A toy company that supplies large retail chains needs a mini ducted camera quadcopter for players from eight years up. They fly it in living rooms and, on calm days, in gardens, and watch its live picture on a phone. The chains reopen the price every year. It is a cheap product, and after safety, cost decides.

Beginners fly into walls. In such a bump the blades must touch nothing, and after a fall to the floor the aircraft must fly again. With the sticks released it should keep its height and place, because beginners can't correct all the time. The player wants to look ahead, up at a face or down at the floor without moving the aircraft, so the camera's view must pitch in flight. Children will also turn the camera by hand, and that must not break it.

A child changes the battery without tools, must not be able to put it in the wrong way round, and must not be able to reach the cell itself. One press on the aircraft must stop the rotors, even if the software hangs. The battery charges off the aircraft from the buyer's USB lead. The toy safety rules of the markets where it is sold apply.

| Target | Value |
|---|---|
| Yearly volume | 200,000 |
| Size, width × length × height | at most 150 × 125 × 45 mm |
| Mass, ready to fly | at most 50 g |
| Battery voltage | 3.7 V nominal |
| Power drawn in hover | at most 16 W |
| Hover on one charge | 6 minutes |
| Camera pitch from level | at least 80° up and 80° down |
| Time from level to 80° down | at most 1.5 s |
| Fall onto a wooden floor | 1 m, still flies |
| Air | 0 to 40 °C, dry |

---

**What 50 grams has to lift**

Mass rules everything here. Six minutes at 16 W is 1.6 Wh, or about 430 mAh at 3.7 V. The nearest pouch cell that suits the tail is 20 × 37 × 7 mm, 400 mAh and 9 g. Four small motors add 10 g. That leaves 31 g for shells, boards, camera and battery case.

For the motors I compare brushed and brushless. Each rotor needs about 1.7 W at the shaft in hover (0.6 mN·m at 27,000 rpm). A brushless motor would last longer, but each needs a three-phase driver, where a brushed one needs a single transistor and a diode. At this price I take brushed 7 × 16 mm coreless motors, with the propeller straight on the 0.8 mm shaft. The winding is a fast one, 19,000 rpm/V. Copper loss in hover is 1.3² × 0.64 = 1.1 W. I estimate that this warms the can by 40 K, so it reaches 80 °C in 40 °C air, close to where loaded ABS softens. Held flat out, at 2.0² × 0.64 = 2.6 W, it gets hotter still: a time limit or a more heatproof plastic for frame and caps has to be worked out.

**Rings, shells and the bump**

The blades measure 43 mm over the tips in throats of 46 mm. The rotors stand 77.4 mm apart across and 56 mm along. Each ring's rim is 28.2 mm in radius and reaches at least 4.9 mm beyond the tips toward nose, tail and side, so a flat wall meets plastic first.

Thermoformed skins of 0.4 mm would halve the shells' weight, but they can't carry motor cups, spokes and screw bosses in the same piece. Those would become extra parts and extra glueing, 200,000 times a year. So I injection mould two ABS shells with 0.8 mm skins, the thinnest our moulder fills over this spread. They meet at 21 mm above the floor. The lower frame has the belly, ring skirts, spokes and motor cups, and it stands on the cups. The upper shell has the bell mouths, the spine and the power button, which hangs on a moulded neck. Both draw straight up and down, so neither mould needs slides.

Each motor drops into its cup, whose three fingers spring on the can, and a moulded cap snaps over it. Three spokes hold the cup. The broad one, 3.2 mm wide, hides the motor's two leads in a groove underneath.

**Where the battery lies**

A pack centred under the rotors would balance best, but it would cover the belly, where a second small camera must look down so that the aircraft can hold its place. So the pack slides in from the tail, under the flight board, and the video board lies ahead of it with the downward camera below. The camera head in the nose balances the cell. I put the centre of mass about 1.9 mm behind the rotors' centre, which gives the rear pair (28 + 1.9) / 56 = 53% of the weight.

The battery case and lid are PP and are welded shut, so a child's fingers can't reach the cell. A rib on the lid meets a rail if the pack is upside down. The end stands 4.8 mm out of the tail, and one pinch presses the latch and draws the pack.

**Pitching the camera**

The simplest drive is a gear motor on the pivot's own axis. Head and motor would take 16.4 + 21 = 37.4 mm, and only 36.6 mm lies between the front throats there. Spreading the rotors to the 150 mm limit would make room, but the head would still sit about 10 mm off centre. So the 6 mm gear motor lies across the fuselage behind the head and drives it through three moulded spur gears: 700 × 24/14 = 1,200 to 1.

A child's hand on the head would strip those teeth. An O-ring between the last wheel and the pivot therefore slips at about 12 mN·m, which is 12 / 4.8 = 2.5 N at the teeth. A second O-ring drags on the pivot with about 3 mN·m and holds the head still. The head's unbalance is far less: under 4 g, even 5 mm off the axis, gives 0.2 mN·m. The drag leaves 9 mN·m before the clutch slips, and I allow 5 of them for the ribbon and the unbalance. But a clutch at the weak end of its ring's tolerances slips at 5 mN·m, short of the 3 + 5 = 8 for drag and ribbon, and the drag varies with its ring too. So the O-rings are tried on a gauge pivot and sorted in pairs whose clutch slips at least 5 mN·m above the drag. One moulded plate carries motor, idler pin and pivot, so nobody sets a mesh by hand. An angle sensor would cost a part and wires. Instead the controller touches a stop and then times the travel.

**Boards and wires**

The flight board carries controller, gyro, barometer, radio and rotor drives. The button works a latch chip that opens the master switch, so it cuts the drives without the software. I estimate 4 A from the cell in hover and 8.8 A at most, against 10 A for the cell and 9 A for the battery connector. That 2% at the connector is too thin for an estimate: its heating must be checked, or larger pins chosen. The motor leads plug into the flight board, and so do the tilt motor's and the video board's. The head's ribbon runs to the video board in a free loop.

**Putting it together**

Motors and caps go into the lower frame first. Then come the video board with its camera, the head with its tilt drive as one unit, the flight board and the plugs. The upper shell closes it with ten screws from below. The other four screws hold the boards and the tilt case, and all fourteen are the same 1.4 × 4 mm. Icon panel, propellers and battery come last. A propeller pulls off by hand, until a guard covers it. A motor change means opening the shell, because its plug is inside.

**Check against the brief**

- Volume: the sixteen moulded designs suit 200,000 a year. Threading eight motor leads by hand is the slow step.
- Price: not costed; parts, moulds and handwork must be before release.
- Size: met, 135 × 111 × 40 mm.
- Mass: missed. The pieces add up to about 57 g without the boards' chips, with 23 g of it in shells, frame and caps. These must lose at least 7 g plus the weight of the chips, the finger guards and whatever a larger cell adds: 0.4 mm thermoformed skins on a moulded frame have to be worked out, despite the glueing. Even half of all 23 g is only 11.5 g, which leaves less than 4.5 g for chips, guards and cell; whether that will do is to be checked.
- Voltage: met, one 3.7 V cell.
- Hover power: to be tested; 4 A × 3.7 V = 15 W.
- Hover time: likely missed. 400 mAh / 4 A is six minutes only if the cell is emptied, so I expect five to six. At 50 g the rotors need (50 / 57)^1.5 = 82% of the power; if that isn't enough with guards fitted, the cell must grow, and the pack and its bay with it.
- Camera pitch: the stops allow 90° each way. Whether the weakest sorted pair, with 5 mN·m left above its drag, still bends the ribbon that far is to be tested.
- Camera turned by hand: to be tested, above all at the stops, where the clutch no longer limits the force.
- Pitch time: to be tested; 0.9 s at the planned 90° a second.
- Bump into a wall: with the aircraft level, a flat wall stays 4.9 mm off the tips. Whether the ring bends far enough to touch them is to be tested, with the lighter skins too; its throat is only 1.5 mm larger in radius.
- 1 m fall: to be tested. It brings at least 0.057 × 9.81 × 1 = 0.56 J.
- Air, 0 to 40 °C: to be tested, above all the hot motor cups and the cold battery latch.
- Holding height and place: to be tested.
- Live picture on the phone: to be tested, with the shell closed.
- Battery change: no tools, and keyed against turning over. Tail first, the barb's square back meets the shell by 0.9 mm; whether a child can force it is to be tried. The latch force, an estimated 3 to 4 N, is to be tested.
- Cell out of reach: met for fingers, but the 1 mm slots beside the latch and the 2.1 mm gap under its end would let a pin in. A closed wall must part cell and latch; the room for it has to be found.
- Charging: through the pack's own socket; the USB lead isn't part of this design. The pack has no charger and its socket fits either way up, so the buyer must still tell us whether the lead limits the charge and can be keyed.
- Stop button: the circuit needs no software for it; to be tested with the controller hung.
- Toy safety rules: to be tested. The rings are open above. Over the front outer quarter their crowns drop to about 24 mm above the floor, while the tips sweep up to 25 mm, so a finger from the front can touch a blade. Each ring needs guards above and below that keep a child's fingers out; their gaps and the lost thrust have to be worked out.

Three more weak spots remain. Full thrust is only about (33,500 / 27,000)² = 1.5 times the weight, and I expect 1.3 with hot motors and a low cell. That is enough to climb gently, but not to fly briskly. Guards will take some of it, so blades and motors have to be matched to them. The clutch depends on greased rubber, and over the rings' tolerances it may slip anywhere from 5 to 24 mN·m; sorting takes out only the pairs that are too weak. The strongest put 24 / 4.8 = 5 N on the teeth; what these and the gearbox bear must set an upper limit for sorting too. The gears' play gives about 3° of lost motion when the camera reverses, which the controller must make up.

Not yet in the model that follows:

- finger guards, the blades and motors matched to them, and the cell wall, which hold up its release
- lighter skins and the cell's size, which do too
- the boards' chips

design.py (build123d, millimetres) builds the pieces and their assembly, and ends with product, the parts list, where each made piece names the folder of its shop programs. Its other words: bodies: what moves as one, the first standing still; joins: how the copies of a body hold; joints: a tree, each at 0 in the pose drawn; after: joints that move first; holds_by: the pair that keeps a setting, or hand, or load; stops: copies that meet at the end of a range; couples: gears, screws, belts and cables; cables: drawn only; order: each copy with the way it comes from, and how far; show: about six seconds of the product at work; comes_out: pulls right out; limbs: a latch, tab or flap that bends as part of its piece; yearly: how many are made in a year; spec: the ratings, loads, sizes and flows of such a product; drives: what moves each axis; tools: tool points with their payload; balances: it walks, flies, swims or balances. Part 1 of 2:

FILE: design.py
"""The nose points to -y; it stands on its motor cups."""
import functools
import math

from build123d import *


def tan(degrees):
    return math.tan(math.radians(degrees))


def polar(radius, degrees):
    return radius * math.cos(math.radians(degrees)), radius * math.sin(math.radians(degrees))


SKIN, WALL, HEAD_WALL, PACK_WALL = 0.8, 1.0, 1.2, 0.75  # the two shells, the small mouldings, the camera head, the battery case
DRAFT, RIB_DRAFT = 1.0, 0.6
SEAM = 21.0  # where the upper shell meets the lower frame

# Rings
ROTOR_X, ROTOR_Y = 38.7, 28.0
THROAT_R, RING_R = 23.0, 28.2
RIM_CENTRES = {-1: (39.3, -26.2), 1: (38.9, 28.7)}  # front, rear: each rim lies a little behind its throat
NOTCH_R, FRONT_ROOT_R, FRONT_ROOT_X, REAR_ROOT_R, REAR_ROOT_Y = 2.5, 4.2, 15.2, 10.0, 45.8
SKIRT_H, SKIRT_TAPER, THROAT_SPLIT = 4.4, 12.0, 18.0
GATE_W, GATE_H = 2.4, 0.5  # four small flats on the skirts take the mould's gates
DECK_H, BLEND_H, BLEND_X = 5.0, 10.5, 15.5
# Lips: angle from outboard toward the waist, width from throat to crown, width and fall from crown to rim, reach of the deck
WAIST_LIP = [(60, 4.2, 2.6, 1.0, 32), (80, 4.9, 3, 0, 34), (90, 5, 3, 0, 36), (120, 7, 3, 0, 42), (150, 6, 3, 0, 39)]
OWN_LIP = {-1: [(-210, 6, 3, 0, 39), (-180, 4, 4, 0, 37), (-150, 2.8, 4, 0.4, 36), (-130, 2, 1.8, 1.1, 33), (-90, 1.9, 1.6, 1.2, 31),
                (-45, 2.6, 1.9, 1.5, 31), (0, 3.5, 2.3, 2.1, 32), (40, 4.1, 2.6, 2.1, 32), WAIST_LIP[0]],
           1: [(-210, 6, 3, 0, 39), (-180, 4, 4, 0, 37), (-150, 4.2, 4.5, 0.7, 36), (-130, 3.7, 2.2, 2, 33), (-90, 3.7, 2.2, 2.1, 32),
               (-45, 3.7, 2.2, 2.1, 32), (0, 3.3, 2.1, 2, 32), (40, 3.2, 1.8, 1.4, 32), WAIST_LIP[0]]}

# Fuselage: y; half width at the seam; crown z, spine x, shoulder x and z; chine x and z, belly x and z
FUSELAGE = [(-50.0, 10.4, 25.0, 9.9, 10.3, 22.0, 10.0, 14.5, 9.5, 13.5),
            (-49.0, 10.9, 28.5, 10.1, 10.8, 22.3, 10.4, 13.0, 9.8, 11.8),
            (-47.0, 11.7, 32.3, 10.3, 11.6, 22.9, 11.0, 11.7, 10.2, 10.4),
            (-43.0, 12.8, 36.0, 10.6, 12.6, 24.2, 11.9, 10.5, 10.9, 9.0),
            (-37.0, 13.6, 38.4, 10.8, 13.3, 26.7, 12.6, 9.6, 11.3, 7.9),
            (-29.5, 14.3, 39.6, 10.9, 13.9, 29.0, 13.2, 9.2, 11.5, 7.3),
            (-20.0, 14.8, 40.3, 10.8, 14.4, 30.4, 13.7, 9.0, 11.7, 7.0),
            (-5.0, 15.8, 40.2, 10.7, 15.4, 30.8, 14.3, 9.0, 12.0, 7.0),
            (12.0, 15.7, 38.6, 10.2, 15.3, 29.8, 14.3, 9.6, 12.0, 7.6),
            (28.0, 14.7, 36.0, 9.4, 14.3, 28.2, 13.7, 10.5, 11.8, 8.6),
            (51.0, 13.3, 30.6, 8.4, 13.0, 24.3, 12.8, 11.3, 11.4, 9.7)]
STATIONS = [-50, -49.3, -48.2, -47, -45, -42.5, -39.5, -36, -31.5, -26, -19, -11, -2, 7, 16, 25, 34, 43, 51]
CROWN, CHEEK_HOLLOW_Y = 1.15, -47
TAIL_Y, TAIL_R, TAIL_RAKE = 49.5, 28.0, 10.0
SLOT_HALF, SLOT_Y, HOOD_Z, BULKHEAD_Y, BEARING_HALF = 8.55, -29.4, 35.4, -25.9, 3.9  # the camera's slot, and the walls behind it

# Spine details
GROOVE_W, GROOVE_DEPTH = 0.45, 0.3
GROOVE_PATH = [(0, -4.4), (10.7, -5.6), (15.1, -8.8)]
PANEL_Y, PANEL_W, PANEL_L, PANEL_R, PANEL_T, PANEL_RIM = 20.1, 10.2, 12.2, 0.6, 0.5, 1.1
LAMP_WINDOW = (7.0, 8.6)  # under the panel's clear icons, which the flight board's lamp lights
BUTTON_Y, BUTTON_R, BUTTON_SLOT, BUTTON_NECK, BUTTON_ROOT_Y = 6.7, 4.1, 0.5, 2.9, 11.2
VENT_YS, VENT_W, VENT_TOP = [-24.4 + 2.2 * k for k in range(5)], 1.1, 12.5

# Screws: TAPPING 1.4x4 throughout
SCREW_D, SCREW_L, SCREW_HEAD_D, SCREW_HEAD_H = 1.4, 4.0, 2.7, 1.15
PILOT_D, CLEAR_D, BOSS_D, SOCKET_D, STUB_D = 1.1, 1.55, 2.75, 2.9, 4.4
SPIGOT_Z, HEAD_Z = 19.5, 18.6
ROOT_PEGS, PEG_D = [(15.1, -41.8, 24.2), (15.5, 44.1, 25.2)], 1.15  # the pegs stand in open holes at the ring roots
ROOT_SCREWS = [(15.2, -38.0), (16.3, 40.2)]
WAIST_SCREW, WAIST_STUB_Z, RIM_STUB_Z, RIM_SCREW_R = (22.4, -3.8), 10.0, 16.0, 25.2
RIM_SCREWS = [(ROTOR_X + polar(RIM_SCREW_R, angle)[0], end * ROTOR_Y + polar(RIM_SCREW_R, angle)[1]) for end, angle in ((-1, -52), (1, -41))]
SHELL_SCREWS = [*ROOT_SCREWS, *RIM_SCREWS, WAIST_SCREW]

# Rotors: the cups and hubs fit a 716 coreless motor, can 7 x 16 and shaft 0.8; the cap has room for cans up to 16.6 long
MOTOR_D, MOTOR_L, MOTOR_Z, MOTOR_ROOM, SHAFT_D, SHAFT_L = 7.0, 16.0, 3.2, 0.6, 0.8, 6.0
CUP_R, CUP_TOP, CUP_SPLIT, SLOT_TOP, FOOT_BORE = 4.45, 15.5, 14.5, 11.5, 4.8
BORE_R, GRIP_R, GRIP_L = MOTOR_D / 2 + 0.02, 3.46, 2.5  # the cup's three fingers spring on the can's foot, and three ribs steady it higher up
CAP_RIM, CAP_TOP, CATCH_Z, BARB_R, LOOP_W, LOOP_BAR = 15.9, 20.8, 11.7, 4.95, 5.0, 1.2
LOOP_ROOT_Z, CATCH_PLAY, RELIEF_ANGLE = 17.7, 0.15, 76
SPOKE_W, SPOKE_H, SPOKE_TOP, BROAD_W = 1.5, 2.0, 19.0, 3.2
WIRE_WAY, PINCH_GAP, PINCH_D, PINCH_RS = 1.5, 1.1, 0.9, (6.4, 13.6, 20.8)  # pairs of ribs pinch the two leads in their groove
PLUG_WINDOW, WINDOW_FLARE = (2.5, 5.2), 8.0  # passes the motor's plug, which is 1.3 x 3.5 in section
PROP_Z, HUB_D, HUB_H, BLADE_Z = 21.3, 3.6, 5.7, 3.3
HUB_BORE, HUB_GRIP = 0.92, 0.7  # three flats in the bore crush on the shaft, so that the hub is hardly stretched
# Radius, chord, blade angle, thickness
BLADE = [(1.0, 2.4, 27, 0.9), (3.5, 4.6, 26, 0.75), (7, 6.6, 21, 0.7), (11, 7.3, 17, 0.65), (15, 6.9, 14, 0.65),
         (19, 5.8, 12, 0.65), (20.7, 5.1, 11, 0.65), (21.4, 3.4, 11, 0.6)]  # the least thickness that fills
BLADE_FORM = [(-1, 0.35), (-0.75, 0.75), (-0.35, 0.97), (0.15, 1), (0.6, 0.95), (0.88, 0.7), (1, 0.35)]  # place along the chord, share of the thickness
BLADE_CAMBER, BLADE_ANGLES = 0.05, {-1: 47, 1: -50.5}
PIP_D, PIP_H, PIP_PITCH, BLADE_PIP_R, RING_PIP_R, PIPS = 0.9, 0.25, 1.4, 4.4, 25.3, {-1: 1, 1: 2}
ROTORS = {"front left": (1, -1), "front right": (-1, -1), "rear right": (-1, 1), "rear left": (1, 1)}

# Camera head, about its pivot
TILT_Y, TILT_Z, PIVOT_D, PIVOT_PLAY = -38.6, 23.0, 3.0, 0.2
HEAD_W, HEAD_H, HEAD_FRONT, HEAD_BACK, HEAD_FLAT, HEAD_HEEL_R = 16.4, 20.0, 9.2, 9.2, 11.8, 3.2
BARREL_D, BARREL_END, BEZEL_D, WINDOW_D = 15.0, 12.0, 12.9, 9.0
GATE_FLAT = 0.35  # on the bezel's skirt and the window's flange, so that their gates' stubs clear the bores
CAMERA_W, CAMERA_H, LENS_D, LENS_H = 8.0, 3.3, 6.6, 1.5
STOP_T, STOP_L, STOP_X, STOP_Y = 2.6, 4.0, (-10.9, -9.6), 3.3
COLLAR_D, COLLAR_H = 4.6, 0.25  # at the plain pivot; it limits the head's end play, so that the head keeps the drag ring in its seat

# Tilt drive: 700:1 gear motor, then pinion, idler, wheel and slip clutch; one plate carries all three axes
MODULE, PINION_TEETH, IDLER_TEETH, WHEEL_TEETH, BACKLASH = 0.4, 14, 25, 24, 0.03
GEAR_X, GEAR_W = 9.7, 1.5
# The gears' gates leave stubs: those of pinion and idler are sunk in wells, and the cover's nose ends short of the wheel's
PINION_GATE_R, IDLER_GATE_R, WHEEL_GATE_R, COVER_NOSE_R = 1.45, 2.6, 3.2, 4.0
PINION_WELL_D, IDLER_WELL_D, GATE_WELL_DEPTH = 1.2, 1.8, 0.5
AXLE_D, AXLE_L, AXLE_PLAY, AXLE_PRESS, AXLE_FLOOR = 1.5, 4.0, 0.08, 0.015, 0.35  # the idler's pin is shut in between two blind holes
# Two O-rings 4.5 x 1 on the driven pivot: the clutch, inside the wheel, and the drag, inside the plate, which centres the pivot and holds the head still
DRIVE_D, O_RING_BORE, O_RING_CORD, CLUTCH_SQUEEZE, DRAG_SQUEEZE, GLAND_LIP = 4.6, 4.5, 1.0, 0.25, 0.11, 0.35
IDLER_Y = TILT_Y + MODULE * (WHEEL_TEETH + IDLER_TEETH) / 2
PINION_Y = IDLER_Y + MODULE * (IDLER_TEETH + PINION_TEETH) / 2
GEARMOTOR_D, GEARMOTOR_L, GEARMOTOR_FLAT, OUTPUT_D, OUTPUT_FLAT = 6.0, 21.0, 2.6, 2.0, 0.6
CASE_X, CASE_Y, CASE_HALF, PLATE_T, CASE_PLAY = 8.4, (-43.2, -16.4), 5.6, 1.2, 0.1
COVER_X, COVER_RIM, SLEEVE_L, SPACER_Z, SPACER_D, SPIGOT_D = 11.4, 1.7, 6.0, 4.3, 1.8, 1.1
CASE_SCREW, LUG_T = (5.6, -14.9), 1.1

# Boards
BOARD_T, BOARD_HOLE_D, FLIGHT_Z, VIDEO_Z = 0.8, 1.6, 24.0, 11.8
FLIGHT_HALF, FLIGHT_Y, EAR_X, EAR_HALF = 12.8, (-12.8, 24.0), 19.0, 3.0
FLIGHT_SCREWS, FLIGHT_LEDGES, LEDGE_X = [(16.4, 0), (-16.4, 0)], [-11.6, 9.6, 22.8], 11.5
VIDEO_HALF, VIDEO_Y, VIDEO_NOTCH, VIDEO_PILOT_D = 11.0, (-24.8, -1.8), (4.9, -7.6), 3.2  # it is notched round the battery plug's cradle, and slides down the tilt case's boss
VIDEO_SCREW, VIDEO_RESTS = (8.8, -11.2), [(9.7, -23.5), (-9.7, -23.5), (-9.7, -3.1)]
VIDEO_LEAD_AT, VIDEO_ANTENNA_AT, RADIO_ANTENNA_AT, RIBBON_SOCKET, FLOW_SOCKET = (9.3, -5.2), (6.3, -3.6), (10.6, 20.6), (-1.2, -21.8), (0, -21.8)
SOCKET_MOUTH = 3.4  # of a ribbon socket, from its middle
FLOW_Y, FLOW_W, FLOW_H, FLOW_LENS, FLOW_LENS_H = -12.5, 6.0, 2.2, 4.0, 2.0
FLOOR_Z, FLIGHT_TOP, VIDEO_TOP = FUSELAGE[7][-1] + SKIN, FLIGHT_Z + BOARD_T, VIDEO_Z + BOARD_T
SWITCH_SIZE, PLUNGER_D, PLUNGER_H, SWITCH_TRAVEL = (4.2, 3.2, 1.7), 2.2, 0.8, 0.2
POST_Y, POST_D, SWITCH_Y, BUTTON_GAP = 4.4, 1.9, 4.9, 0.25  # the post stands at the pad's free end, and its tip swings back as it sinks
BAROMETER_AT, BAROMETER_SIZE = (-7.6, 18.9), (2.5, 2.0, 0.95)
FOAM_D, FOAM_BORE, FOAM_T, FOAM_SQUEEZE, WELL_D = 9.8, 3.6, 3.0, 0.8, 6.2
# Molex Pico-EZmate headers and plugs for the rotors, on AWG 28 leads; PicoBlade for the tilt motor and the video board, on AWG 30
MOTOR_SOCKET_X, MOTOR_SOCKET_Y, TILT_SOCKET, VIDEO_SOCKET = 9.5, 5.3, (-5.2, -10.2), (1.8, -10.2)
TRAY_X, TRAY_W, TRAY_H, TRAY_WALL, TRAY_PITCH, MOTOR_PLUG_T = (-2.0, 2.5), 4.2, 1.55, 0.35, 1.2, 1.3
SOCKET_W, SOCKET_H, PLUG_H, PLUG_PITCH = 3.2, 4.2, 5.7, 1.25
WIRE_D, ROTOR_WIRE_D, CELL_WIRE_D, RIBBON_T, BEND_RATIO = 0.5, 0.6, 1.3, 0.15, 3.1
PLUG_TOP, WIRE_BEND = FLIGHT_TOP + PLUG_H, BEND_RATIO * WIRE_D
LOOP_Z = PLUG_TOP + WIRE_BEND + 0.1

# Battery pack: a 702035 pouch cell, 37 long with its protection board, in a case that slides into the tail; the cell lies well forward, for balance
CELL_W, CELL_L, CELL_T, CELL_BOARD_L, CELL_Y, CELL_PLAY = 20.0, 37.0, 7.0, 2.0, 4.0, 0.3
PACK_HALF, PACK_Y, PACK_Z, PACK_TOP, PACK_PLAY, NOSE_R = 11.1, -1.2, 11.2, 20.8, 0.2, 3.0
PACK_RIM = PACK_TOP - PACK_WALL
# The lid is welded on ultrasonically, in a shear joint: its tongue stands in the case's rebate, and melts its way down through the step, which is its interference
WELD_SHEAR, REBATE_DEPTH = 0.2, 0.3
TONGUE_T, TONGUE_H, TONGUE_GAP, TONGUE_END_Y = 0.7, 0.9, 6.4, 44.5
GRIP_HALF, GRIP_REACH, GRIP_RIBS = 8.6, 5.0, (1.2, 2.4, 3.6)  # the end that stands out of the tail, to pinch and pull
LATCH_W, LATCH_T, LATCH_ROOT_Y, LATCH_BITE, LATCH_SWING, LATCH_DIP = 14.8, 1.9, 36.0, 0.8, 6.0, 2.1  # the band gives too, and 3 to 4 N free the barb
BAND_HALF, BAND_L, BARB_W, KEY_W = 9.4, 11.0, 5.0, 1.0  # the band across the lid that the latch springs from; the key rib lies over a rail if the pack is turned over
RIB_T, RAIL_X, SIDE_RAIL_TOP, TOP_RAIL_X, RAIL_RAMP = 0.66, 6.0, 13.2, 10.25, 4.0
PAD_W, PAD_L, PAD_T, PAD_R, PAD_Y = 14.0, 20.0, 1.6, 1.0, 19.0
BAY_WINDOWS, BAY_WINDOW_YS, BAY_WINDOW_L = [(-10.2, -7.4), (-4.6, 4.6), (7.4, 10.2)], [1.5, 16.0, 30.5], 12.5
CONTACT_Z, CONTACT_PITCH, CONTACT_D, CONTACT_L = 17.6, 2.0, 1.0, 2.4
POWER_W, POWER_Y, SHROUD_L, NOSE_W, NOSE_H, LEAD_IN, CRADLE_TOP = 7.2, (-6.2, -2.1), 2.9, 4.4, 2.4, 0.45, 20.5


def eased(rows, at):
    """The row at a place between the given ones, on smooth curves that never overshoot."""
    rates = [[(v - u) / (b[0] - a[0]) for u, v in zip(a, b)] for a, b in zip(rows, rows[1:])]
    slopes = [rates[0], *([2 * p * q / (p + q) if p * q > 0 else 0 for p, q in zip(a, b)] for a, b in zip(rates, rates[1:])), rates[-1]]
    k = sum(row[0] <= at for row in rows[1:-1])
    h = rows[k + 1][0] - rows[k][0]
    t = (at - rows[k][0]) / h
    return [(1 + 2 * t) * (1 - t) ** 2 * a + t * (1 - t) ** 2 * h * p + t * t * (3 - 2 * t) * b + t * t * (t - 1) * h * q
            for a, b, p, q in zip(rows[k], rows[k + 1], slopes[k], slopes[k + 1])][1:]


def ramp(value, start, end):
    """Rises smoothly from 0 at start to 1 at end."""
    t = min(max((value - start) / (end - start), 0), 1)
    return t * t * (3 - 2 * t)


def drafted(face, z0, z1, draft=RIB_DRAFT):
    """A face of the XY plane, drawn from z0 to z1 and narrowing on its way."""
    solid = Solid.extrude_taper(face if face.normal_at().Z > 0 else -face, Vector(0, 0, abs(z1 - z0)), draft)
    return (solid if z1 > z0 else solid.mirror(Plane.XY)).translate((0, 0, z0))


def block(x0, x1, y0, y1, z0, z1, draft=RIB_DRAFT):
    """A rib, pad or pocket that has its size at z0 and narrows toward z1."""
    return drafted(Face(Wire.make_polygon([(x0, y0), (x1, y0), (x1, y1), (x0, y1)])), z0, z1, draft)


def post(x, y, z0, z1, d, draft=RIB_DRAFT):
    """A boss, pin or hole that has diameter d at z0 and narrows toward z1."""
    plane, height = Plane((x, y, z0), z_dir=(0, 0, z1 - z0)), abs(z1 - z0)
    return Solid.make_cone(d / 2, d / 2 - height * tan(draft), height, plane) if draft else Solid.make_cylinder(d / 2, height, plane)


def turned(points):
    """An outline of (radius, z) points, revolved about z."""
    return Solid.revolve(Face(Wire.make_polygon([(r, 0, z) for r, z in points])), 360, Axis.Z)


def both_sides(*shapes):
    return [*shapes, *(shape.mirror(Plane.YZ) for shape in shapes)]


def deck(x, y):
    """Height of the rings' crowns over the seam: lower at the front and outboard, and blending up into the fuselage."""
    level = DECK_H * (1 - 0.36 * ramp(-y, 18, 56)) * (1 - 0.16 * ramp(x, 38, 68))
    return level + BLEND_H / (1 + math.exp((x - BLEND_X) / 3)) * (1 - ramp(abs(y), 0, 48))


def lip_point(end, rows, angle, t):
    """A point of a ring's lip: t runs from 0 at the throat to 1 at the crown, and on to 2 over the deck."""
    width, span, fall, reach = eased(rows, angle)
    turn, past = min(t, 1) * math.pi / 2, max(t - 1, 0) * (reach - THROAT_R - width)
    along, across = polar(THROAT_R + width * (0.94 * (1 - math.cos(turn)) + 0.06 * math.sin(turn)) + past, angle)
    x, y = ROTOR_X + along, end * (ROTOR_Y - across)
    return Vector(x, y, SEAM + deck(x, y) * math.sin(turn) - fall * 1.6 * math.tanh((past / span) ** 2 / 1.4))


def lip_section(end, rows, angle, wall):
    """The lip cut along a radius, a wall's thickness under its skin."""
    steps = [-0.2, 0, 0.17, 0.33, 0.5, 0.67, 0.83, 1, 1.09, 1.18, 1.28, 1.4, 1.55, 1.75, 2]
    along, across = polar(1, angle)
    side, points = Vector(across, end * along, 0), []
    for t in steps:
        point = lip_point(end, rows, angle, t)
        run = lip_point(end, rows, angle, t + 0.01) - point
        normal = run.cross(lip_point(end, rows, angle + 0.1, t) - point).normalized()
        inward = run.cross(side).normalized() * -end
        points.append(point + inward * (wall / max(abs(normal.dot(inward)), 0.8)))
    lip = Edge.make_spline(points, parameters=[6.5 * min(t, 1) + 9.5 * max(t - 1, 0) for t in steps])
    feet = [Vector(p.X, p.Y, SEAM - 4) for p in (points[-1], points[0])]
    return Wire([lip, *Wire.make_polygon([points[-1], *feet, points[0]], close=False).edges()])


def wing_plan(wall):
    """Two rims, the notch between them and their roots at the fuselage: a chain of tangent arcs."""
    front, rear = (Vector(*RIM_CENTRES[end]) for end in (-1, 1))
    leg = lambda hypotenuse, side: math.sqrt(hypotenuse ** 2 - side ** 2)
    span = rear - front
    notch = front + span / 2 + span.normalized().rotate(Axis.Z, -90) * leg(RING_R + NOTCH_R, span.length / 2)
    front_root = Vector(FRONT_ROOT_X, front.Y - leg(RING_R + FRONT_ROOT_R, front.X - FRONT_ROOT_X))
    rear_root = Vector(rear.X - leg(RING_R + REAR_ROOT_R, REAR_ROOT_Y + REAR_ROOT_R - rear.Y), REAR_ROOT_Y + REAR_ROOT_R)
    touch = lambda rim, other: rim + (other - rim).normalized() * (RING_R - wall)
    start = front_root + Vector(*polar(FRONT_ROOT_R + wall, 155))
    ends = [start, touch(front, front_root), touch(front, notch), touch(rear, notch), touch(rear, rear_root), rear_root - Vector(0, REAR_ROOT_R + wall)]
    arcs, heading = [], Vector(*polar(1, 65))
    for a, b in zip(ends, ends[1:]):
        arcs.append(Edge.make_tangent_arc(a, heading, b))
        heading = arcs[-1] % 1
    return Face(Wire([*arcs, *Wire.make_polygon([ends[-1], (0, ends[-1].Y), (0, start.Y), start], close=False).edges()]))


def wing_prism(wall, past, height, draft):
    """The plan drawn up or down from the seam, beginning a little past it."""
    start = SEAM - math.copysign(past, height)
    return drafted(wing_plan(wall - past * tan(draft)), start, SEAM + height, draft).split(Plane.YZ.offset(11))


@functools.cache
def wing(wall=0.0):
    """The two bell mouths of one side and the web between them; with a wall, the room under them."""
    sections = lambda end, rows: [lip_section(end, rows, angle, wall) for angle in range(rows[0][0], rows[-1][0] + 1, 10)]
    waist = Solid.make_loft(sections(1, WAIST_LIP)).split(Plane.XZ, Keep.BOTTOM)
    with BuildPart() as part:
        add([waist, waist.mirror(Plane.XZ)])
        for end, rows in OWN_LIP.items():
            shared = sections(end, WAIST_LIP)
            add(Solid.make_loft([shared[-1], *sections(end, rows)[1:-1], shared[0]]))
        add(wing_prism(wall, 0.5, 20, 2), mode=Mode.INTERSECT)
    return part.part


def fuselage_section(y, wall, upper):
    """Spine, shoulders and sides above the seam, or sides, chines and belly below it; each runs 1 past the seam."""
    half, crown, spine, shoulder, shoulder_z, chine, chine_z, belly, belly_z = eased(FUSELAGE, y)
    steep = [math.hypot(1, (b - a) / 0.2) for a, b in zip(eased(FUSELAGE, y - 0.1), eased(FUSELAGE, y + 0.1))]
    side = wall * steep[0]
    if upper:
        top = crown - wall * steep[1]
        points = [(half + (half - shoulder) / (shoulder_z - SEAM) - side, SEAM - 1), (shoulder - side, shoulder_z - wall / 4), (spine - 0.65 * wall, top - CROWN)]
    else:
        points = [(half + (half - chine) / (SEAM - chine_z) - side, SEAM + 1), (chine - side, chine_z + wall / 2), (belly - wall / 2, belly_z + wall * steep[8])]
    right, left = ([Vector(s * x, y, z) for x, z in points] for s in (1, -1))
    across = Edge.make_three_point_arc(right[-1], (0, y, top), left[-1]) if upper else Edge.make_line(right[-1], left[-1])
    return Wire([across, *(Edge.make_line(a, b) for a, b in zip(left[::-1] + right[:-1], left[-2::-1] + right))])


@functools.cache
def fuselage(wall, upper):
    return Solid.make_loft([fuselage_section(y, wall, upper) for y in STATIONS if not wall or y >= CHEEK_HOLLOW_Y])


def tail_cut(wall, upper):
    """All that lies behind the rounded, raked tail."""
    way = 1 if upper else -1
    rake = TAIL_RAKE if upper else DRAFT
    keep = post(0, TAIL_Y - TAIL_R, SEAM - 2 * way, SEAM + 20 * way, 2 * (TAIL_R - wall + 2 * tan(rake)), rake)
    half = 16 if upper else 13.85
    return Solid.make_box(2 * half, 16, 22, Plane((-half, 38, SEAM - 2 if upper else SEAM - 20))).cut(keep)


@functools.cache
def upper_body(wall=0.0):
    """The upper shell as one solid; with a wall, the room inside it."""
    with BuildPart() as part:
        add(fuselage(wall, True))
        add(tail_cut(wall, True), mode=Mode.SUBTRACT)
        add(both_sides(wing(wall)))
        if not wall:
            split(bisect_by=Plane.XY.offset(SEAM))
        add(block(-SLOT_HALF - 0.25 - wall, SLOT_HALF + 0.25 + wall, -56, SLOT_Y + wall, SEAM + 21, SEAM - 2, 0.7), mode=Mode.SUBTRACT)
    return part.part


def throat(wall=0.0):
    """The skirt's bore, narrowest at the spokes."""
    r = THROAT_R + wall
    if wall:
        return turned([(0, 14), (r + 0.2, 14), (r - 0.05, SEAM + 2), (0, SEAM + 2)])
    return turned([(0, 14), (r + 0.3, 14), (r - 0.1, THROAT_SPLIT), (r, SEAM), (r, SEAM + 2), (0, SEAM + 2)])


@functools.cache
def lower_body(wall=0.0):
    """Belly and ring skirts as one solid; with a wall, the room inside them."""
    with BuildPart() as skirt:
        add(wing_prism(wall, 0.5, wall - SKIRT_H, SKIRT_TAPER))
        with Locations((ROTOR_X, -ROTOR_Y), (ROTOR_X, ROTOR_Y)):
            add(throat(wall), mode=Mode.SUBTRACT)
    with BuildPart() as part:
        add(fuselage(wall, False))
        add(both_sides(skirt.part))
        if not wall:
            add(tail_cut(0, False), mode=Mode.SUBTRACT)
            split(bisect_by=Plane.XY.offset(SEAM), keep=Keep.BOTTOM)
        add(block(-SLOT_HALF - 0.2 - wall, SLOT_HALF + 0.2 + wall, -56, BULKHEAD_Y + wall, 4, SEAM + 2, 0.7), mode=Mode.SUBTRACT)
    return part.part


def crown_z(y):
    return eased(FUSELAGE, y)[1]


def spine_plane(y, lift=0.0):
    """The plane that touches the spine's crown at y."""
    return Plane((0, y, crown_z(y) + lift), x_dir=(1, 0, 0), z_dir=(0, crown_z(y - 3) - crown_z(y + 3), 6))


def panel_pad(grow, below, above, draft):
    """The icon panel's outline, grown, between two planes that follow the spine; its walls stand upright."""
    with BuildSketch() as outline:
        with Locations((0, PANEL_Y)):
            RectangleRounded(PANEL_W + 2 * grow, PANEL_L * spine_plane(PANEL_Y).z_dir.Z + 2 * grow, PANEL_R + grow)
    z = crown_z(PANEL_Y)
    return drafted(outline.face(), z - 3, z + 3, draft).split(spine_plane(PANEL_Y, below)).split(spine_plane(PANEL_Y, above), Keep.BOTTOM)


def button_slot():
    """The horseshoe that frees the power button, all but its neck."""
    with BuildSketch() as slot:
        with BuildLine():
            a, b = polar(BUTTON_R, 42)
            ThreePointArc((a, BUTTON_Y + b), (0, BUTTON_Y - BUTTON_R), (-a, BUTTON_Y + b))
            for s in (1, -1):
                TangentArc((s * a, BUTTON_Y + b), (s * BUTTON_NECK, BUTTON_ROOT_Y), tangent=(-s * b, a))
        trace(line_width=BUTTON_SLOT)
    return Solid.extrude(slot.face().translate((0, 0, crown_z(BUTTON_Y) - 2.5)), (0, 0, 4))


def button_relief():
    """The ring and bar that a fingertip feels on the button."""
    with BuildSketch() as relief:
        Circle(2.45)
        Circle(2.1, mode=Mode.SUBTRACT)
        Polygon((0, 0), (-3, -3.6), (3, -3.6), align=None, mode=Mode.SUBTRACT)
        with Locations((0, -1)):
            Rectangle(0.45, 2.4)
    return Compound([Solid.extrude(spine_plane(BUTTON_Y, -0.18) * face, (0, 0, 1)) for face in relief.faces()])


def spine_groove():
    """The panel line across spine and shoulders."""
    (_, middle), edge, end = GROOVE_PATH
    with BuildSketch() as line:
        for s in (1, -1):
            Polygon(*[(s * x, y) for x, y in (edge, end, (end[0], end[1] + 1.25 * GROOVE_W), (edge[0], edge[1] + GROOVE_W))][::s], align=None)
        with BuildLine():
            for lift in (0, GROOVE_W):
                ThreePointArc((-edge[0], edge[1] + lift), (0, middle + lift), (edge[0], edge[1] + lift))
            for s in (1, -1):
                Line((s * edge[0], edge[1]), (s * edge[0], edge[1] + GROOVE_W))
        make_face()
    return Solid.extrude(line.face().translate((0, 0, 31.3)), (0, 0, 10)).cut(fuselage(GROOVE_DEPTH, True))


def cross_hole(x0, x1, y, z, d):
    return Solid.make_cylinder(d / 2, x1 - x0, Plane((x0, y, z), z_dir=(1, 0, 0)))


def hood_opening():
    """Under the hood the slot is open to the inside, for the head's heel and ribbon."""
    return block(-SLOT_HALF - 0.05, SLOT_HALF + 0.05, SLOT_Y - 1, SLOT_Y + 3, SEAM - 1, HOOD_Z, 0.6)


def cheek_notches():
    """The cheeks' inner walls make way for the frame's bearing post on one side, and for the tilt case on the other."""
    return [block(-SLOT_HALF - 1.4, 1 - SLOT_HALF, TILT_Y - BEARING_HALF - 0.25, TILT_Y + BEARING_HALF + 0.25, SEAM - 1, TILT_Z, 2),
            block(SLOT_HALF - 1, SLOT_HALF + 1.6, CASE_Y[0] - 0.35, SLOT_Y + 3, SEAM - 1, TILT_Z + CASE_HALF + CASE_PLAY, 1)]


def latch_notch():
    """The tail's wall lets the pack's key and latch in, and the barb catches behind the notch's top edge."""
    return block(-BAND_HALF - 0.4, BAND_HALF + 0.4, TAIL_Y - 4, TAIL_Y + 1, SEAM - 1, PACK_RIM + LATCH_T + PACK_PLAY, 3)


def lamp_window():
    (w, length), z = LAMP_WINDOW, crown_z(PANEL_Y)
    return block(-w / 2, w / 2, PANEL_Y - length / 2, PANEL_Y + length / 2, z - 2.5, z + 1.5)


def hanging(x0, x1, y0, y1, low):
    """A rib down from the upper shell that has its size at its lower edge."""
    top = SEAM + 19
    grow = (top - low) * tan(RIB_DRAFT)
    return block(x0 - grow, x1 + grow, y0 - grow, y1 + grow, top, low)


def barometer_well():
    """A blind tube that presses on the barometer's foam ring and roofs it over."""
    top, low = SEAM + 19, FLIGHT_TOP + FOAM_T - FOAM_SQUEEZE
    return post(*BAROMETER_AT, top, low, WELL_D + 2 * (top - low) * tan(RIB_DRAFT)).cut(post(*BAROMETER_AT, low, top, WELL_D - 2 * RIB_T))


def shell_boss(x, y, top):
    """Its pilot hole is cored right up to the skin."""
    return post(x, y, top, SPIGOT_Z, BOSS_D + 2 * (top - SPIGOT_Z) * tan(RIB_DRAFT)).cut(post(x, y, SPIGOT_Z, top, PILOT_D + 0.04))


def motor_stop():
    """A rib behind the tilt motor's tail that keeps it in its sleeve."""
    y = PINION_Y - 2
    return hanging(-17, CASE_X - GEARMOTOR_L - 0.25, y - RIB_T / 2, y + RIB_T / 2, SEAM + 0.5)


def peg_holes():
    return [post(x, y, SEAM + 0.01, SEAM + 7, PEG_D + 0.25, 0) for x, y, _ in ROOT_PEGS]


@functools.cache
def make_upper_shell():
    with BuildPart() as room:
        add(upper_body(SKIN))
        add(both_sides(*(shell_boss(x, y, SEAM + 12) for x, y in SHELL_SCREWS)), mode=Mode.SUBTRACT)
        add(panel_pad(PANEL_RIM - 0.3, -0.1 - PANEL_T - SKIN + 0.35, 2, 0.1), mode=Mode.SUBTRACT)
        add(post(0, POST_Y, 41, FLIGHT_TOP + SWITCH_SIZE[2] + PLUNGER_H + BUTTON_GAP, POST_D), mode=Mode.SUBTRACT)  # presses the switch
        add([motor_stop(), barometer_well()], mode=Mode.SUBTRACT)
        add(both_sides(hanging(TOP_RAIL_X - RIB_T / 2, TOP_RAIL_X + RIB_T / 2, FLIGHT_Y[1] + 0.6, TAIL_Y, SEAM)), mode=Mode.SUBTRACT)  # rails over the battery
    with BuildPart() as shell:
        add(upper_body())
        add(panel_pad(PANEL_RIM + 0.3, -1.5, 0.45, 5))
        add(spine_groove(), mode=Mode.SUBTRACT)
        add(room.part, mode=Mode.SUBTRACT)
        add([panel_pad(0.15, -PANEL_T + 0.25, 2, 0.01), button_slot(), button_relief()], mode=Mode.SUBTRACT)
        add([hood_opening(), *cheek_notches(), latch_notch(), lamp_window()], mode=Mode.SUBTRACT)
        add(cross_hole(-SLOT_HALF - 1.4, 0, TILT_Y, TILT_Z, PIVOT_D + PIVOT_PLAY), mode=Mode.SUBTRACT)
        add(both_sides(*(shell_boss(x, y, SEAM) for x, y in SHELL_SCREWS)))
        add(both_sides(*peg_holes()), mode=Mode.SUBTRACT)
    return shell.part


def radial(points, width, z_ref, draft):
    """An outline of (radius, z) points on the +x side, as thick as width at z_ref and thinner by the draft going up."""
    half = lambda z: width / 2 - (z - z_ref) * tan(draft)
    slab = Solid.extrude(Face(Wire.make_polygon([(r, -4, z) for r, z in points])), (0, 8, 0))
    wedge = Face(Wire.make_polygon([(0, -half(-2), -2), (0, half(-2), -2), (0, half(24), 24), (0, -half(24), 24)]))
    return slab & Solid.extrude(wedge, (30, 0, 0))


def spoke_z(radius):
    return CUP_TOP + (SPOKE_TOP - CUP_TOP) * (radius - CUP_R) / (THROAT_R - CUP_R)


def pod_place(sx, sy):
    """A rotor's place; its +x runs along the broad spoke, toward the waist."""
    return Location((sx * ROTOR_X, sy * ROTOR_Y, 0), (0, 0, math.degrees(math.atan2(-sy * math.sqrt(3), -sx))))


def cup_bore():
    """The motor's seat. Its foot is open: the plug goes down through it, and a rod pushes the motor out."""
    bore = turned([(0, -1), (FOOT_BORE / 2 - 0.1, -1), (2.7, MOTOR_Z), (GRIP_R - GRIP_L * tan(DRAFT), MOTOR_Z), (GRIP_R, MOTOR_Z + GRIP_L),
                   (BORE_R, MOTOR_Z + GRIP_L + 0.8), (BORE_R + 0.12, CUP_TOP - 0.3), (BORE_R + 0.3, CUP_TOP), (0, CUP_TOP)])
    steady = turned([(0, MOTOR_Z + GRIP_L), (0.4, MOTOR_Z + GRIP_L), (0.4, CUP_TOP - 1.3), (0.1, CUP_TOP - 0.5), (0, CUP_TOP - 0.5)])
    return bore.cut(*(steady.translate(polar(MOTOR_D / 2 + 0.38, angle)) for angle in (60, 180, 300)))


def cup_slots():
    """Two cooling slots, and the way for the leads: up the cup, under the broad spoke and through a flared window that lets the plug into the ring."""
    roof, outer, low = spoke_z(THROAT_R) - SKIN, THROAT_R + SKIN + 0.3, SEAM - SKIRT_H - 1
    way = radial([(2, -1), (outer + 1, -1), (outer + 1, roof), (THROAT_R, roof), (CUP_R, CUP_TOP - SKIN), (2, CUP_TOP - SKIN)], WIRE_WAY, CUP_TOP, RIB_DRAFT)
    pinches = [post(r, s * (PINCH_GAP + PINCH_D) / 2, SEAM, -2, PINCH_D, 0) for r in PINCH_RS for s in (1, -1)]
    (depth, width), flare = PLUG_WINDOW, (1 + SKIN) * tan(WINDOW_FLARE)
    window = block(outer - flare, outer + depth + flare, -width / 2 - flare, width / 2 + flare, low, roof + 0.1, WINDOW_FLARE)
    slot = block(2, 6, -0.7, 0.7, -1, SLOT_TOP)
    return [way.cut(*pinches).fuse(window), *(slot.rotate(Axis.Z, angle) for angle in (120, 240))]


def ring_pips(sx, sy):
    """Under the ring, at the end of the outboard spoke."""
    floor = SEAM - SKIRT_H
    return [post(sx * (ROTOR_X + RING_PIP_R), sy * (ROTOR_Y + k * PIP_PITCH), floor + 0.3, floor - PIP_H, PIP_D, 10) for k in range(PIPS[sx * sy])]


@functools.cache
def pod():
    """Motor cup, barbs and three spokes."""
    r0, r1 = CUP_R - 0.4, THROAT_R + 0.5
    with BuildPart() as part:
        add(turned([(0, 0), (3.3, 0), (3.6, 0.4), (CUP_R - 0.2, MOTOR_Z - 0.5), (CUP_R, CUP_SPLIT), (CUP_R - 0.03, CUP_TOP), (0, CUP_TOP)]))
        top = [(r1, spoke_z(r1)), (CUP_R, CUP_TOP), (r0, CUP_TOP)]
        with PolarLocations(0, 2, 120, 240):
            add(radial([(r0, CUP_TOP - SPOKE_H), (r1, spoke_z(r1) - SPOKE_H), *top], SPOKE_W, CUP_TOP, 0))
        add(radial([(3.2, 2.2), (4.6, 2.2), (5.3, 4), (5.5, CUP_TOP - SPOKE_H - 0.3), (r1 - 0.1, SEAM - SKIRT_H - 0.5), (r1, SEAM - SKIRT_H + 0.4), *top[:2], (3.2, CUP_TOP)], BROAD_W, CUP_TOP, -RIB_DRAFT))
        with PolarLocations(0, 3, 60):
            add(radial([(r0, CATCH_Z), (BARB_R, CATCH_Z), (BARB_R, CATCH_Z + 0.4), (CUP_R - 0.1, CUP_SPLIT - 0.1), (r0, CUP_SPLIT - 0.1)], LOOP_W - 2 * LOOP_BAR - 0.4, CATCH_Z, DRAFT))
        add(cup_bore(), mode=Mode.SUBTRACT)
    return part.part


def vents():
    return both_sides(*(block(12.3, 15.2, y - VENT_W / 2 - 0.05, y + VENT_W / 2 + 0.05, 6, VENT_TOP) for y in VENT_YS))


def stubs():
    """Place and lower end of each screw's stub."""
    return [(x, y, WAIST_STUB_Z if (x, y) == WAIST_SCREW else RIM_STUB_Z if (x, y) in RIM_SCREWS else SEAM - SKIRT_H) for x, y in SHELL_SCREWS]


def counterbores():
    return both_sides(*(post(x, y, z - 1, HEAD_Z, SOCKET_D + 2 * (HEAD_Z - z + 1) * tan(RIB_DRAFT)) for x, y, z in stubs()))


def rib(x0, x1, y0, y1, top):
    """A rib up from the belly that has its size at the top."""
    grow = (top - 6) * tan(RIB_DRAFT)
    return block(x0 - grow, x1 + grow, y0 - grow, y1 + grow, 6, top)


def boss(x, y, top, d=BOSS_D):
    return post(x, y, 6, top, d + 2 * (top - 6) * tan(RIB_DRAFT))


def battery_rails():
    """One side's rails under and beside the pack, unbroken from its stop to the mouth, where they ramp away."""
    t, side, mouth = RIB_T / 2, PACK_HALF + PACK_PLAY / 2, TAIL_Y - 3.4
    top, end = PACK_Z - PACK_PLAY / 2, TAIL_Y - 1
    under = rib(RAIL_X - t, RAIL_X + t, PACK_Y + 1, end, top).split(Plane((0, end - RAIL_RAMP, top), z_dir=(0, 1, RAIL_RAMP)), Keep.BOTTOM)
    beside = rib(side, side + RIB_T, PACK_Y + 1, mouth, SIDE_RAIL_TOP).fuse(rib(side + t, 14, mouth - 3 * RAIL_RAMP, mouth - 0.1, SIDE_RAIL_TOP - 0.2))
    return [under, beside.split(Plane((side, mouth - RAIL_RAMP, SIDE_RAIL_TOP), z_dir=(RAIL_RAMP, -1.2, 0.1)))]


def plug_cradle():
    """Walls round the battery plug: they take the push and the pull of the contacts off the board, and stop the pack."""
    (front, back), half, play = POWER_Y, POWER_W / 2, 0.15
    walls = rib(-half - play - RIB_T, half + play + RIB_T, front - play - RIB_T, PACK_Y - 0.1, CRADLE_TOP)
    pocket = block(-half - play, half + play, front - play, back + play, CRADLE_TOP, 6)
    funnel = block(-half - 0.45, half + 0.45, front - 0.45, back + 0.45, CRADLE_TOP, CRADLE_TOP - 0.9, 25)
    return walls.cut(pocket, funnel, block(0.6 - half, half - 0.6, back - 1, PACK_Y + 1, CRADLE_TOP, 6))


def belly_fittings():
    """What stands in the belly."""
    t, between_gears = RIB_T / 2, (TILT_Y + IDLER_Y) / 2
    return [*both_sides(*battery_rails(), *(rib(LEDGE_X, 15.2, y - t, y + t, SEAM - 0.4) for y in FLIGHT_LEDGES),
                        *(rib(LEDGE_X + 0.001, 13.4, y - t + 0.001, y + t - 0.001, FLIGHT_Z) for y in FLIGHT_LEDGES)),
            plug_cradle(), boss(*CASE_SCREW, TILT_Z - LUG_T / 2), boss(*VIDEO_SCREW, VIDEO_Z), *(boss(x, y, VIDEO_Z, 1.6) for x, y in VIDEO_RESTS),
            rib(SLOT_HALF + 0.4, 14, between_gears - t, between_gears + t, TILT_Z - CASE_HALF + 1.8),  # backs the tilt case's plate
            *(rib(-14, -SLOT_HALF - 0.6, TILT_Y + s * STOP_Y - t, TILT_Y + s * STOP_Y + t, SEAM) for s in (1, -1))]


def screw_pockets():
    """Seen from inside: the sockets for the upper shell's bosses, and the screws' holes."""
    shell = [hole for x, y in SHELL_SCREWS for hole in (post(x, y, SEAM + 1, SPIGOT_Z, SOCKET_D, 0), post(x, y, SEAM, HEAD_Z, CLEAR_D, 0))]
    seats = [*((x, y, FLIGHT_Z) for x, y in FLIGHT_SCREWS), (*CASE_SCREW, TILT_Z - LUG_T / 2), (*VIDEO_SCREW, VIDEO_Z)]
    return [*both_sides(*shell), *(post(x, y, z, z - SCREW_L, PILOT_D + 0.04) for x, y, z in seats)]

def gate_flats():
    (front_x, front_y), (rear_x, rear_y), reach, half = RIM_CENTRES[-1], RIM_CENTRES[1], RING_R + 0.02, GATE_W / 2 + 0.1
    return both_sides(block(front_x + reach - 0.5, front_x + reach, front_y - half, front_y + half, SEAM, SEAM - GATE_H - 0.05),
                      block(rear_x - half, rear_x + half, rear_y + reach - 0.5, rear_y + reach, SEAM, SEAM - GATE_H - 0.05))


def bay_windows():
    """They cool the battery and lighten the tail."""
    return [block(x0, x1, y, y + BAY_WINDOW_L, 6, PACK_Z - 0.5, 0.1) for x0, x1 in BAY_WINDOWS for y in BAY_WINDOW_YS]


def flow_hole():
    return post(0, FLOW_Y, 6, FLOOR_Z + 0.2, FLOW_LENS + 0.7, 1)


def case_notch():
    """The tilt case's plate stands in it, between the bulkhead's end and a rib, and its front end sets the pivot's place."""
    low = TILT_Z - CASE_HALF
    play = CASE_PLAY / 2 + (SEAM + 1 - low) * tan(1)
    return block(CASE_X - play, CASE_X + PLATE_T + play, CASE_Y[0] - play, CASE_Y[1], SEAM + 1, low, 1)


@functools.cache
def make_lower_frame():
    inside = fuselage(SKIN / 2, False).fuse(Solid.make_box(28, 70, 6, Plane((-14, -30, SEAM - 0.2))))
    with BuildPart() as room:
        add(lower_body(SKIN))
        add(both_sides(*(post(x, y, SEAM - SKIRT_H, SEAM + 2, STUB_D + 0.05) for x, y, _ in stubs())), mode=Mode.SUBTRACT)
    with BuildPart() as frame:
        add(lower_body())
        add(both_sides(*(post(x, y, SEAM - 0.3, z, STUB_D) for x, y, z in stubs())))
        add(room.part, mode=Mode.SUBTRACT)
        add([*(fitting & inside for fitting in belly_fittings()), *gate_flats()])
        add([pod().moved(pod_place(*rotor)) for rotor in ROTORS.values()])
        add([pip for rotor in ROTORS.values() for pip in ring_pips(*rotor)])
        add(both_sides(*(post(x, y, SEAM - SKIRT_H + SKIN / 2, z, PEG_D + 0.15) for x, y, z in ROOT_PEGS)))
        add([post(x, y, SEAM - SKIRT_H + SKIN / 2, FLIGHT_Z, BOSS_D + 0.15) for x, y in FLIGHT_SCREWS])
        add(block(-SLOT_HALF - SKIN, -SLOT_HALF - 0.02, TILT_Y - BEARING_HALF, TILT_Y + BEARING_HALF, SEAM, TILT_Z))
        add([block(STOP_X[0] - 0.2, -SLOT_HALF - 0.4, TILT_Y + s * STOP_Y - RIB_T / 2, TILT_Y + s * STOP_Y + RIB_T / 2, SEAM, TILT_Z - STOP_T / 2) for s in (1, -1)])
        add([slot.moved(pod_place(*rotor)) for rotor in ROTORS.values() for slot in cup_slots()], mode=Mode.SUBTRACT)
        add([*vents(), *bay_windows(), *counterbores(), flow_hole(), case_notch()], mode=Mode.SUBTRACT)
        add([*screw_pockets(), cross_hole(-SLOT_HALF - 1, 0, TILT_Y, TILT_Z, PIVOT_D + PIVOT_PLAY)], mode=Mode.SUBTRACT)
    return frame.part


def blade_mean(u, chord, angle):
    """Height of a blade's cambered mean line: u runs from -1 at the trailing edge to 1 at the leading edge, which is at +y and high."""
    return BLADE_Z + u * chord / 2 * tan(angle) + (1 - u * u) * BLADE_CAMBER * chord


def blade_section(radius, chord, angle, thick):
    """A thin cambered section with a round nose and a fine trailing edge."""
    back, face = ([Vector(radius, u * chord / 2, blade_mean(u, chord, angle) + side * share * thick / 2) for u, share in BLADE_FORM] for side in (1, -1))
    along = [u + 1 for u, _ in BLADE_FORM]
    return Wire([Edge.make_spline(back, parameters=along), Edge.make_line(back[-1], face[-1]), Edge.make_spline(face, parameters=along), Edge.make_line(face[0], back[0])])


def blade_rows():
    return [(r, *eased(BLADE, r)) for r in (1, 3, 5, 7.5, 10, 12.5, 15, 17.2, 19, 20.2, 21, 21.4)]


def blade_pips(hand):
    rows = [(r, *eased(BLADE, r)) for r in (BLADE_PIP_R + k * PIP_PITCH for k in range(PIPS[hand]))]
    return [post(r, 0, z := blade_mean(0, chord, angle), z + thick / 2 + PIP_H, PIP_D, 10) for r, chord, angle, thick in rows]


def propeller_body(hand):
    """Hub and blades as they turn anticlockwise, with the pips of that hand."""
    with BuildPart() as propeller:
        r = HUB_D / 2
        add(turned([(0, 0), (r - 0.15, 0), (r, 2), (r, HUB_H - 1.1), (r - 0.15, HUB_H - 0.5), (r - 0.7, HUB_H), (0, HUB_H)]))
        with PolarLocations(0, 2):
            add(Solid.make_loft([blade_section(*row) for row in blade_rows()]))
        with PolarLocations(0, 2):
            add(blade_pips(hand))
        depth = MOTOR_Z + MOTOR_L + SHAFT_L - PROP_Z
        with BuildSketch() as bore:
            Circle(HUB_BORE / 2)
            RegularPolygon(HUB_GRIP / 2, 3, major_radius=False, mode=Mode.INTERSECT)
        extrude(bore.sketch, depth, mode=Mode.SUBTRACT)
        add(turned([(0, 0), (0.65, 0), (0, 0.65)]), mode=Mode.SUBTRACT)
    return propeller.part


def make_propeller_ccw():
    return propeller_body(1)


def make_propeller_cw():
    with BuildPart() as propeller:
        add(propeller_body(-1))
        mirror(about=Plane.XZ, mode=Mode.REPLACE)
    return propeller.part


def cap_windows():
    return [block(2.7, 6, -1.15, 1.15, CAP_TOP + 1, CAP_TOP - 2.2, 2).rotate(Axis.Z, angle) for angle in (0, 120, 240)]


def cap_bore():
    roof = MOTOR_Z + MOTOR_L + MOTOR_ROOM
    return turned([(0, CAP_RIM), (BORE_R + 0.3, CAP_RIM), (BORE_R + 0.08, CAP_RIM + 0.3), (BORE_R + 0.04, roof), (0, roof)])


def loop_reliefs():
    """The cap's wall is cut away behind and beside each loop, which gives it its length to bend."""
    sector = Face(Wire.make_polygon([polar(2, -RELIEF_ANGLE / 2), polar(8, -RELIEF_ANGLE / 2), polar(8, RELIEF_ANGLE / 2), polar(2, RELIEF_ANGLE / 2)]))
    return [drafted(sector, CAP_RIM - 1, LOOP_ROOT_Z, 2).rotate(Axis.Z, angle) for angle in (60, 180, 300)]


def make_motor_cap():
    inner, bar, root = CUP_R + 0.08, CATCH_Z - CATCH_PLAY, LOOP_ROOT_Z
    with BuildPart() as loop:
        add(radial([(inner + 0.07, bar - LOOP_BAR), (inner + 1.1, bar - LOOP_BAR), (inner + 1, root + 0.6), (inner + 0.2, root + 1.5), (3.4, root + 1.5), (3.4, root), (inner, root)], LOOP_W, CATCH_Z, DRAFT))
        add(block(3, 7, LOOP_BAR - LOOP_W / 2 - 0.1, LOOP_W / 2 - LOOP_BAR + 0.1, CAP_TOP, bar), mode=Mode.SUBTRACT)
    with BuildPart() as cap:
        add(turned([(0, CAP_RIM), (CUP_R + 0.12, CAP_RIM), (CUP_R + 0.05, CAP_TOP - 0.5), (CUP_R - 0.4, CAP_TOP), (0, CAP_TOP)]))
        add(loop_reliefs(), mode=Mode.SUBTRACT)
        with PolarLocations(0, 3, 60):
            add(loop.part)
        add([cap_bore(), post(0, 0, CAP_RIM, CAP_TOP, 3, 0), *cap_windows()], mode=Mode.SUBTRACT)
        with PolarLocations(0, 3):  # feet that stand on the cup, whatever the can's length
            add(block(BORE_R + 0.32, CUP_R - 0.03, -0.7, 0.7, CAP_RIM, CUP_TOP, 2))
        with PolarLocations(MOTOR_D / 2 + 0.38, 3, 60):  # ribs that grip the can's head
            add(turned([(0, root + 0.1), (0.15, root + 0.1), (0.4, root + 0.7), (0.4, CAP_TOP - 0.8), (0, CAP_TOP - 0.8)]))
    return cap.part


def head_body(way, wall=0.0):
    """One half of the camera head along z, from its seam: way -1 is the front, 1 the back. Its +y is the head's top."""
    w, h, flat, length = HEAD_W / 2 - wall, HEAD_H / 2 - wall, HEAD_FLAT / 2 - 0.6 * wall, (HEAD_FRONT if way < 0 else HEAD_BACK) - wall
    right = [(flat + 0.8, -h), (w, -h + 1.5 - 0.4 * wall), (w, h - 2.9 + 0.3 * wall), (flat, h)]
    outline = Face(Wire.make_polygon([*right, *((-x, y) for x, y in right[::-1])]))
    with BuildPart() as part:
        add(drafted(outline, 0, length, DRAFT))
        if way < 0:
            add(turned([(0, 0), (10.6 + length - 0.4 * wall, 0), (10.6 - 0.4 * wall, length), (0, length)]).translate((0, -3, 0)), mode=Mode.INTERSECT)
        else:
            with BuildSketch(Plane.YZ):
                RectangleRounded(2 * h + 0.1, 2 * length, HEAD_HEEL_R + 0.3 - wall)
            extrude(amount=HEAD_W, both=True, mode=Mode.INTERSECT)
    return part.part


def make_camera_front():
    with BuildPart() as front:
        add(head_body(-1))
        chamfer(front.faces().sort_by(Axis.Z)[0].edges(), 0.15)
        add(turned([(0, HEAD_FRONT - 0.5), (BARREL_D / 2 + 0.05, HEAD_FRONT - 0.5), (BARREL_D / 2, BARREL_END - 0.3), (BARREL_D / 2 - 0.3, BARREL_END), (0, BARREL_END)]))
        add(head_body(-1, HEAD_WALL), mode=Mode.SUBTRACT)
        add([post(0, 0, BARREL_END, HEAD_FRONT, BEZEL_D + 0.25, 1), post(0, 0, HEAD_FRONT - HEAD_WALL, HEAD_FRONT, LENS_D + 0.2, 0)], mode=Mode.SUBTRACT)
        with PolarLocations(0, 4):  # fence round the camera module
            add(block(CAMERA_W / 2 + 0.1, CAMERA_W / 2 + 0.1 + HEAD_WALL, -2, 2, HEAD_FRONT - HEAD_WALL, HEAD_FRONT - HEAD_WALL - 1.5, 1))
        add([cross_hole(-HEAD_W, -1, 0, 0, PIVOT_D + 0.1), cross_hole(1, HEAD_W, 0, 0, DRIVE_D + 0.1)], mode=Mode.SUBTRACT)
    return front.part


def ribbon_slot():
    return block(-6.4, 6.4, -0.5, 0.5, HEAD_BACK + 0.5, HEAD_BACK - HEAD_WALL - 0.2, 2)


def thrust_collar():
    """Half a cone round the plain pivot, which bears on the cheek."""
    r, high = COLLAR_D / 2, 2 * COLLAR_H
    cone = turned([(0, 0), (r + high, 0), (r, high), (0, high)])
    return cone.moved(Location((HEAD_W / 2 - COLLAR_H, 0, 0), (0, 90, 0))).split(Plane.XY)


def make_camera_back():
    """Its -x side carries the tilt wheel, its +x side the stop."""
    inner = HEAD_H / 2 - HEAD_WALL - 0.1
    with BuildPart() as back:
        add(head_body(1))
        chamfer(back.faces().sort_by(Axis.Z)[0].edges(), 0.15)
        add(head_body(1, HEAD_WALL), mode=Mode.SUBTRACT)
        with GridLocations(8, 1, 2, 1), PolarLocations(0, 2):  # ribs that locate the front half
            add(block(-0.7, 0.7, inner - 1.25, inner + 0.4, HEAD_BACK, 0) & head_body(1, HEAD_WALL / 2))
            add(block(-0.55, 0.55, inner - 1.1, inner, 0, -1.5, 1))
        add([cross_hole(HEAD_W / 2 - HEAD_WALL, -STOP_X[0], 0, 0, PIVOT_D), cross_hole(-GEAR_X - GEAR_W, HEAD_WALL - HEAD_W / 2, 0, 0, DRIVE_D)])
        add(thrust_collar())
        with Locations((-STOP_X[1], 0, 0)):
            Box(STOP_X[1] - STOP_X[0], STOP_L, STOP_T, align=(Align.MIN, Align.MIN, Align.CENTER))
        chamfer(back.faces().sort_by(Axis.X)[0].edges(), 0.3)
        add(ribbon_slot(), mode=Mode.SUBTRACT)
    return back.part


def make_lens_bezel():
    r, face, back = BEZEL_D / 2, BARREL_END - 0.1, BARREL_END - 0.1 - WALL
    with BuildPart() as bezel:
        add(turned([(r - WALL, HEAD_FRONT), (r, HEAD_FRONT), (r - 0.05, face - 0.2), (r - 0.25, face), (WINDOW_D / 2 + 0.3, face), (WINDOW_D / 2, face - 0.3), (WINDOW_D / 2, back), (r - WALL - 0.04, back)]))
        split(bisect_by=Plane((r - GATE_FLAT, 0, HEAD_FRONT), z_dir=(1, 0, tan(DRAFT))), keep=Keep.BOTTOM)
    return bezel.part


def make_lens_window():
    """A clear dome with a flange behind the bezel."""
    r, flange, seat, thick, rise = WINDOW_D / 2 - 0.1, BEZEL_D / 2 - WALL - 0.2, BARREL_END - 0.1 - WALL, 1.1, 0.7
    with BuildPart() as window:
        with BuildSketch(Plane.XZ):
            with BuildLine():
                TangentArc((0, seat + 0.3 + rise), (r, seat + 0.3), tangent=(1, 0))
                Polyline((r, seat + 0.3), (r, seat), (flange, seat), (flange + 0.02, seat - thick), (r - 0.2, seat - thick), (r - 0.4, seat + 0.4 - thick))
                TangentArc((0, seat + 0.3 + rise - thick), (r - 0.4, seat + 0.4 - thick), tangent=(1, 0))
                Line((0, seat + 0.3 + rise - thick), (0, seat + 0.3 + rise))
            make_face()
        revolve()
        split(bisect_by=Plane.YZ.offset(flange - GATE_FLAT), keep=Keep.BOTTOM)
    return window.part


def camera_module(width, height, lens, length):
    """Sensor holder below z = 0, lens barrel above it."""
    with BuildPart() as module:
        Box(width, width, height, align=(Align.CENTER, Align.CENTER, Align.MAX))
        r = lens / 2
        add(turned([(0, 0), (r, 0), (r, length), (0.8 * r, length), (0.75 * r, length - 0.25), (0.45 * r, length - 0.25), (0.3 * r, length - 0.6), (0, length - 0.4)]))
    return module.part


def make_front_camera():
    return camera_module(CAMERA_W, CAMERA_H, LENS_D, LENS_H)


def make_downward_camera():
    """Taped under the video board, it goes in and comes out with it."""
    return camera_module(FLOW_W, FLOW_H, FLOW_LENS, FLOW_LENS_H)


def make_icon_panel():
    with BuildPart() as panel:
        with BuildSketch():
            RectangleRounded(PANEL_W, PANEL_L, PANEL_R)
        extrude(amount=PANEL_T)
    return panel.part


def make_barometer():
    with BuildPart() as sensor:
        Box(*BAROMETER_SIZE, align=(Align.CENTER, Align.CENTER, Align.MIN))
        add(post(-0.7, 0.5, BAROMETER_SIZE[2], BAROMETER_SIZE[2] - 0.2, 0.3, 0), mode=Mode.SUBTRACT)
    return sensor.part


def make_barometer_foam():
    """An open-cell ring, stuck down round the barometer and clear of its port. Air passes through its side; light and the rotors' wash do not."""
    with BuildPart() as foam:
        with BuildSketch():
            Circle(FOAM_D / 2)
            Circle(FOAM_BORE / 2, mode=Mode.SUBTRACT)
        extrude(amount=FOAM_T)
    return foam.part


def gear_outline(teeth, phase=0.0):
    """Involute teeth of 20 degrees; with no phase, one points along +y."""
    pitch = MODULE * teeth / 2
    base, root, tip = pitch * math.cos(math.radians(20)), pitch - 1.25 * MODULE, pitch + MODULE
    involute = lambda r: math.tan(a := math.acos(min(base / r, 1))) - a
    half = lambda r: math.degrees((math.pi * MODULE / 2 - BACKLASH) / (2 * pitch) + involute(pitch) - involute(r))
    radii, edges = [max(base, root) + (tip - max(base, root)) * k / 4 for k in range(5)], []
    for k in range(teeth):
        at = 90 + (k + phase) * 360 / teeth
        for s in (-1, 1):
            edges += [Edge.make_spline([Vector(*polar(r, at + s * half(r))) for r in radii]), Edge.make_line(polar(root, at + s * half(root)), polar(radii[0], at + s * half(root)))]
        edges.append(Edge.make_three_point_arc(polar(tip, at - half(tip)), polar(tip, at), polar(tip, at + half(tip))))
        edges.append(Edge.make_three_point_arc(polar(root, at + half(root)), polar(root, at + 180 / teeth), polar(root, at + 360 / teeth - half(root))))
    return Face(Wire(edges))


def keyed(d, flat, z0, z1, draft=0):
    """A round with a flat toward +y."""
    return post(0, 0, z0, z1, d, draft).split(Plane((0, flat, z0), z_dir=(0, -1, -tan(draft))))
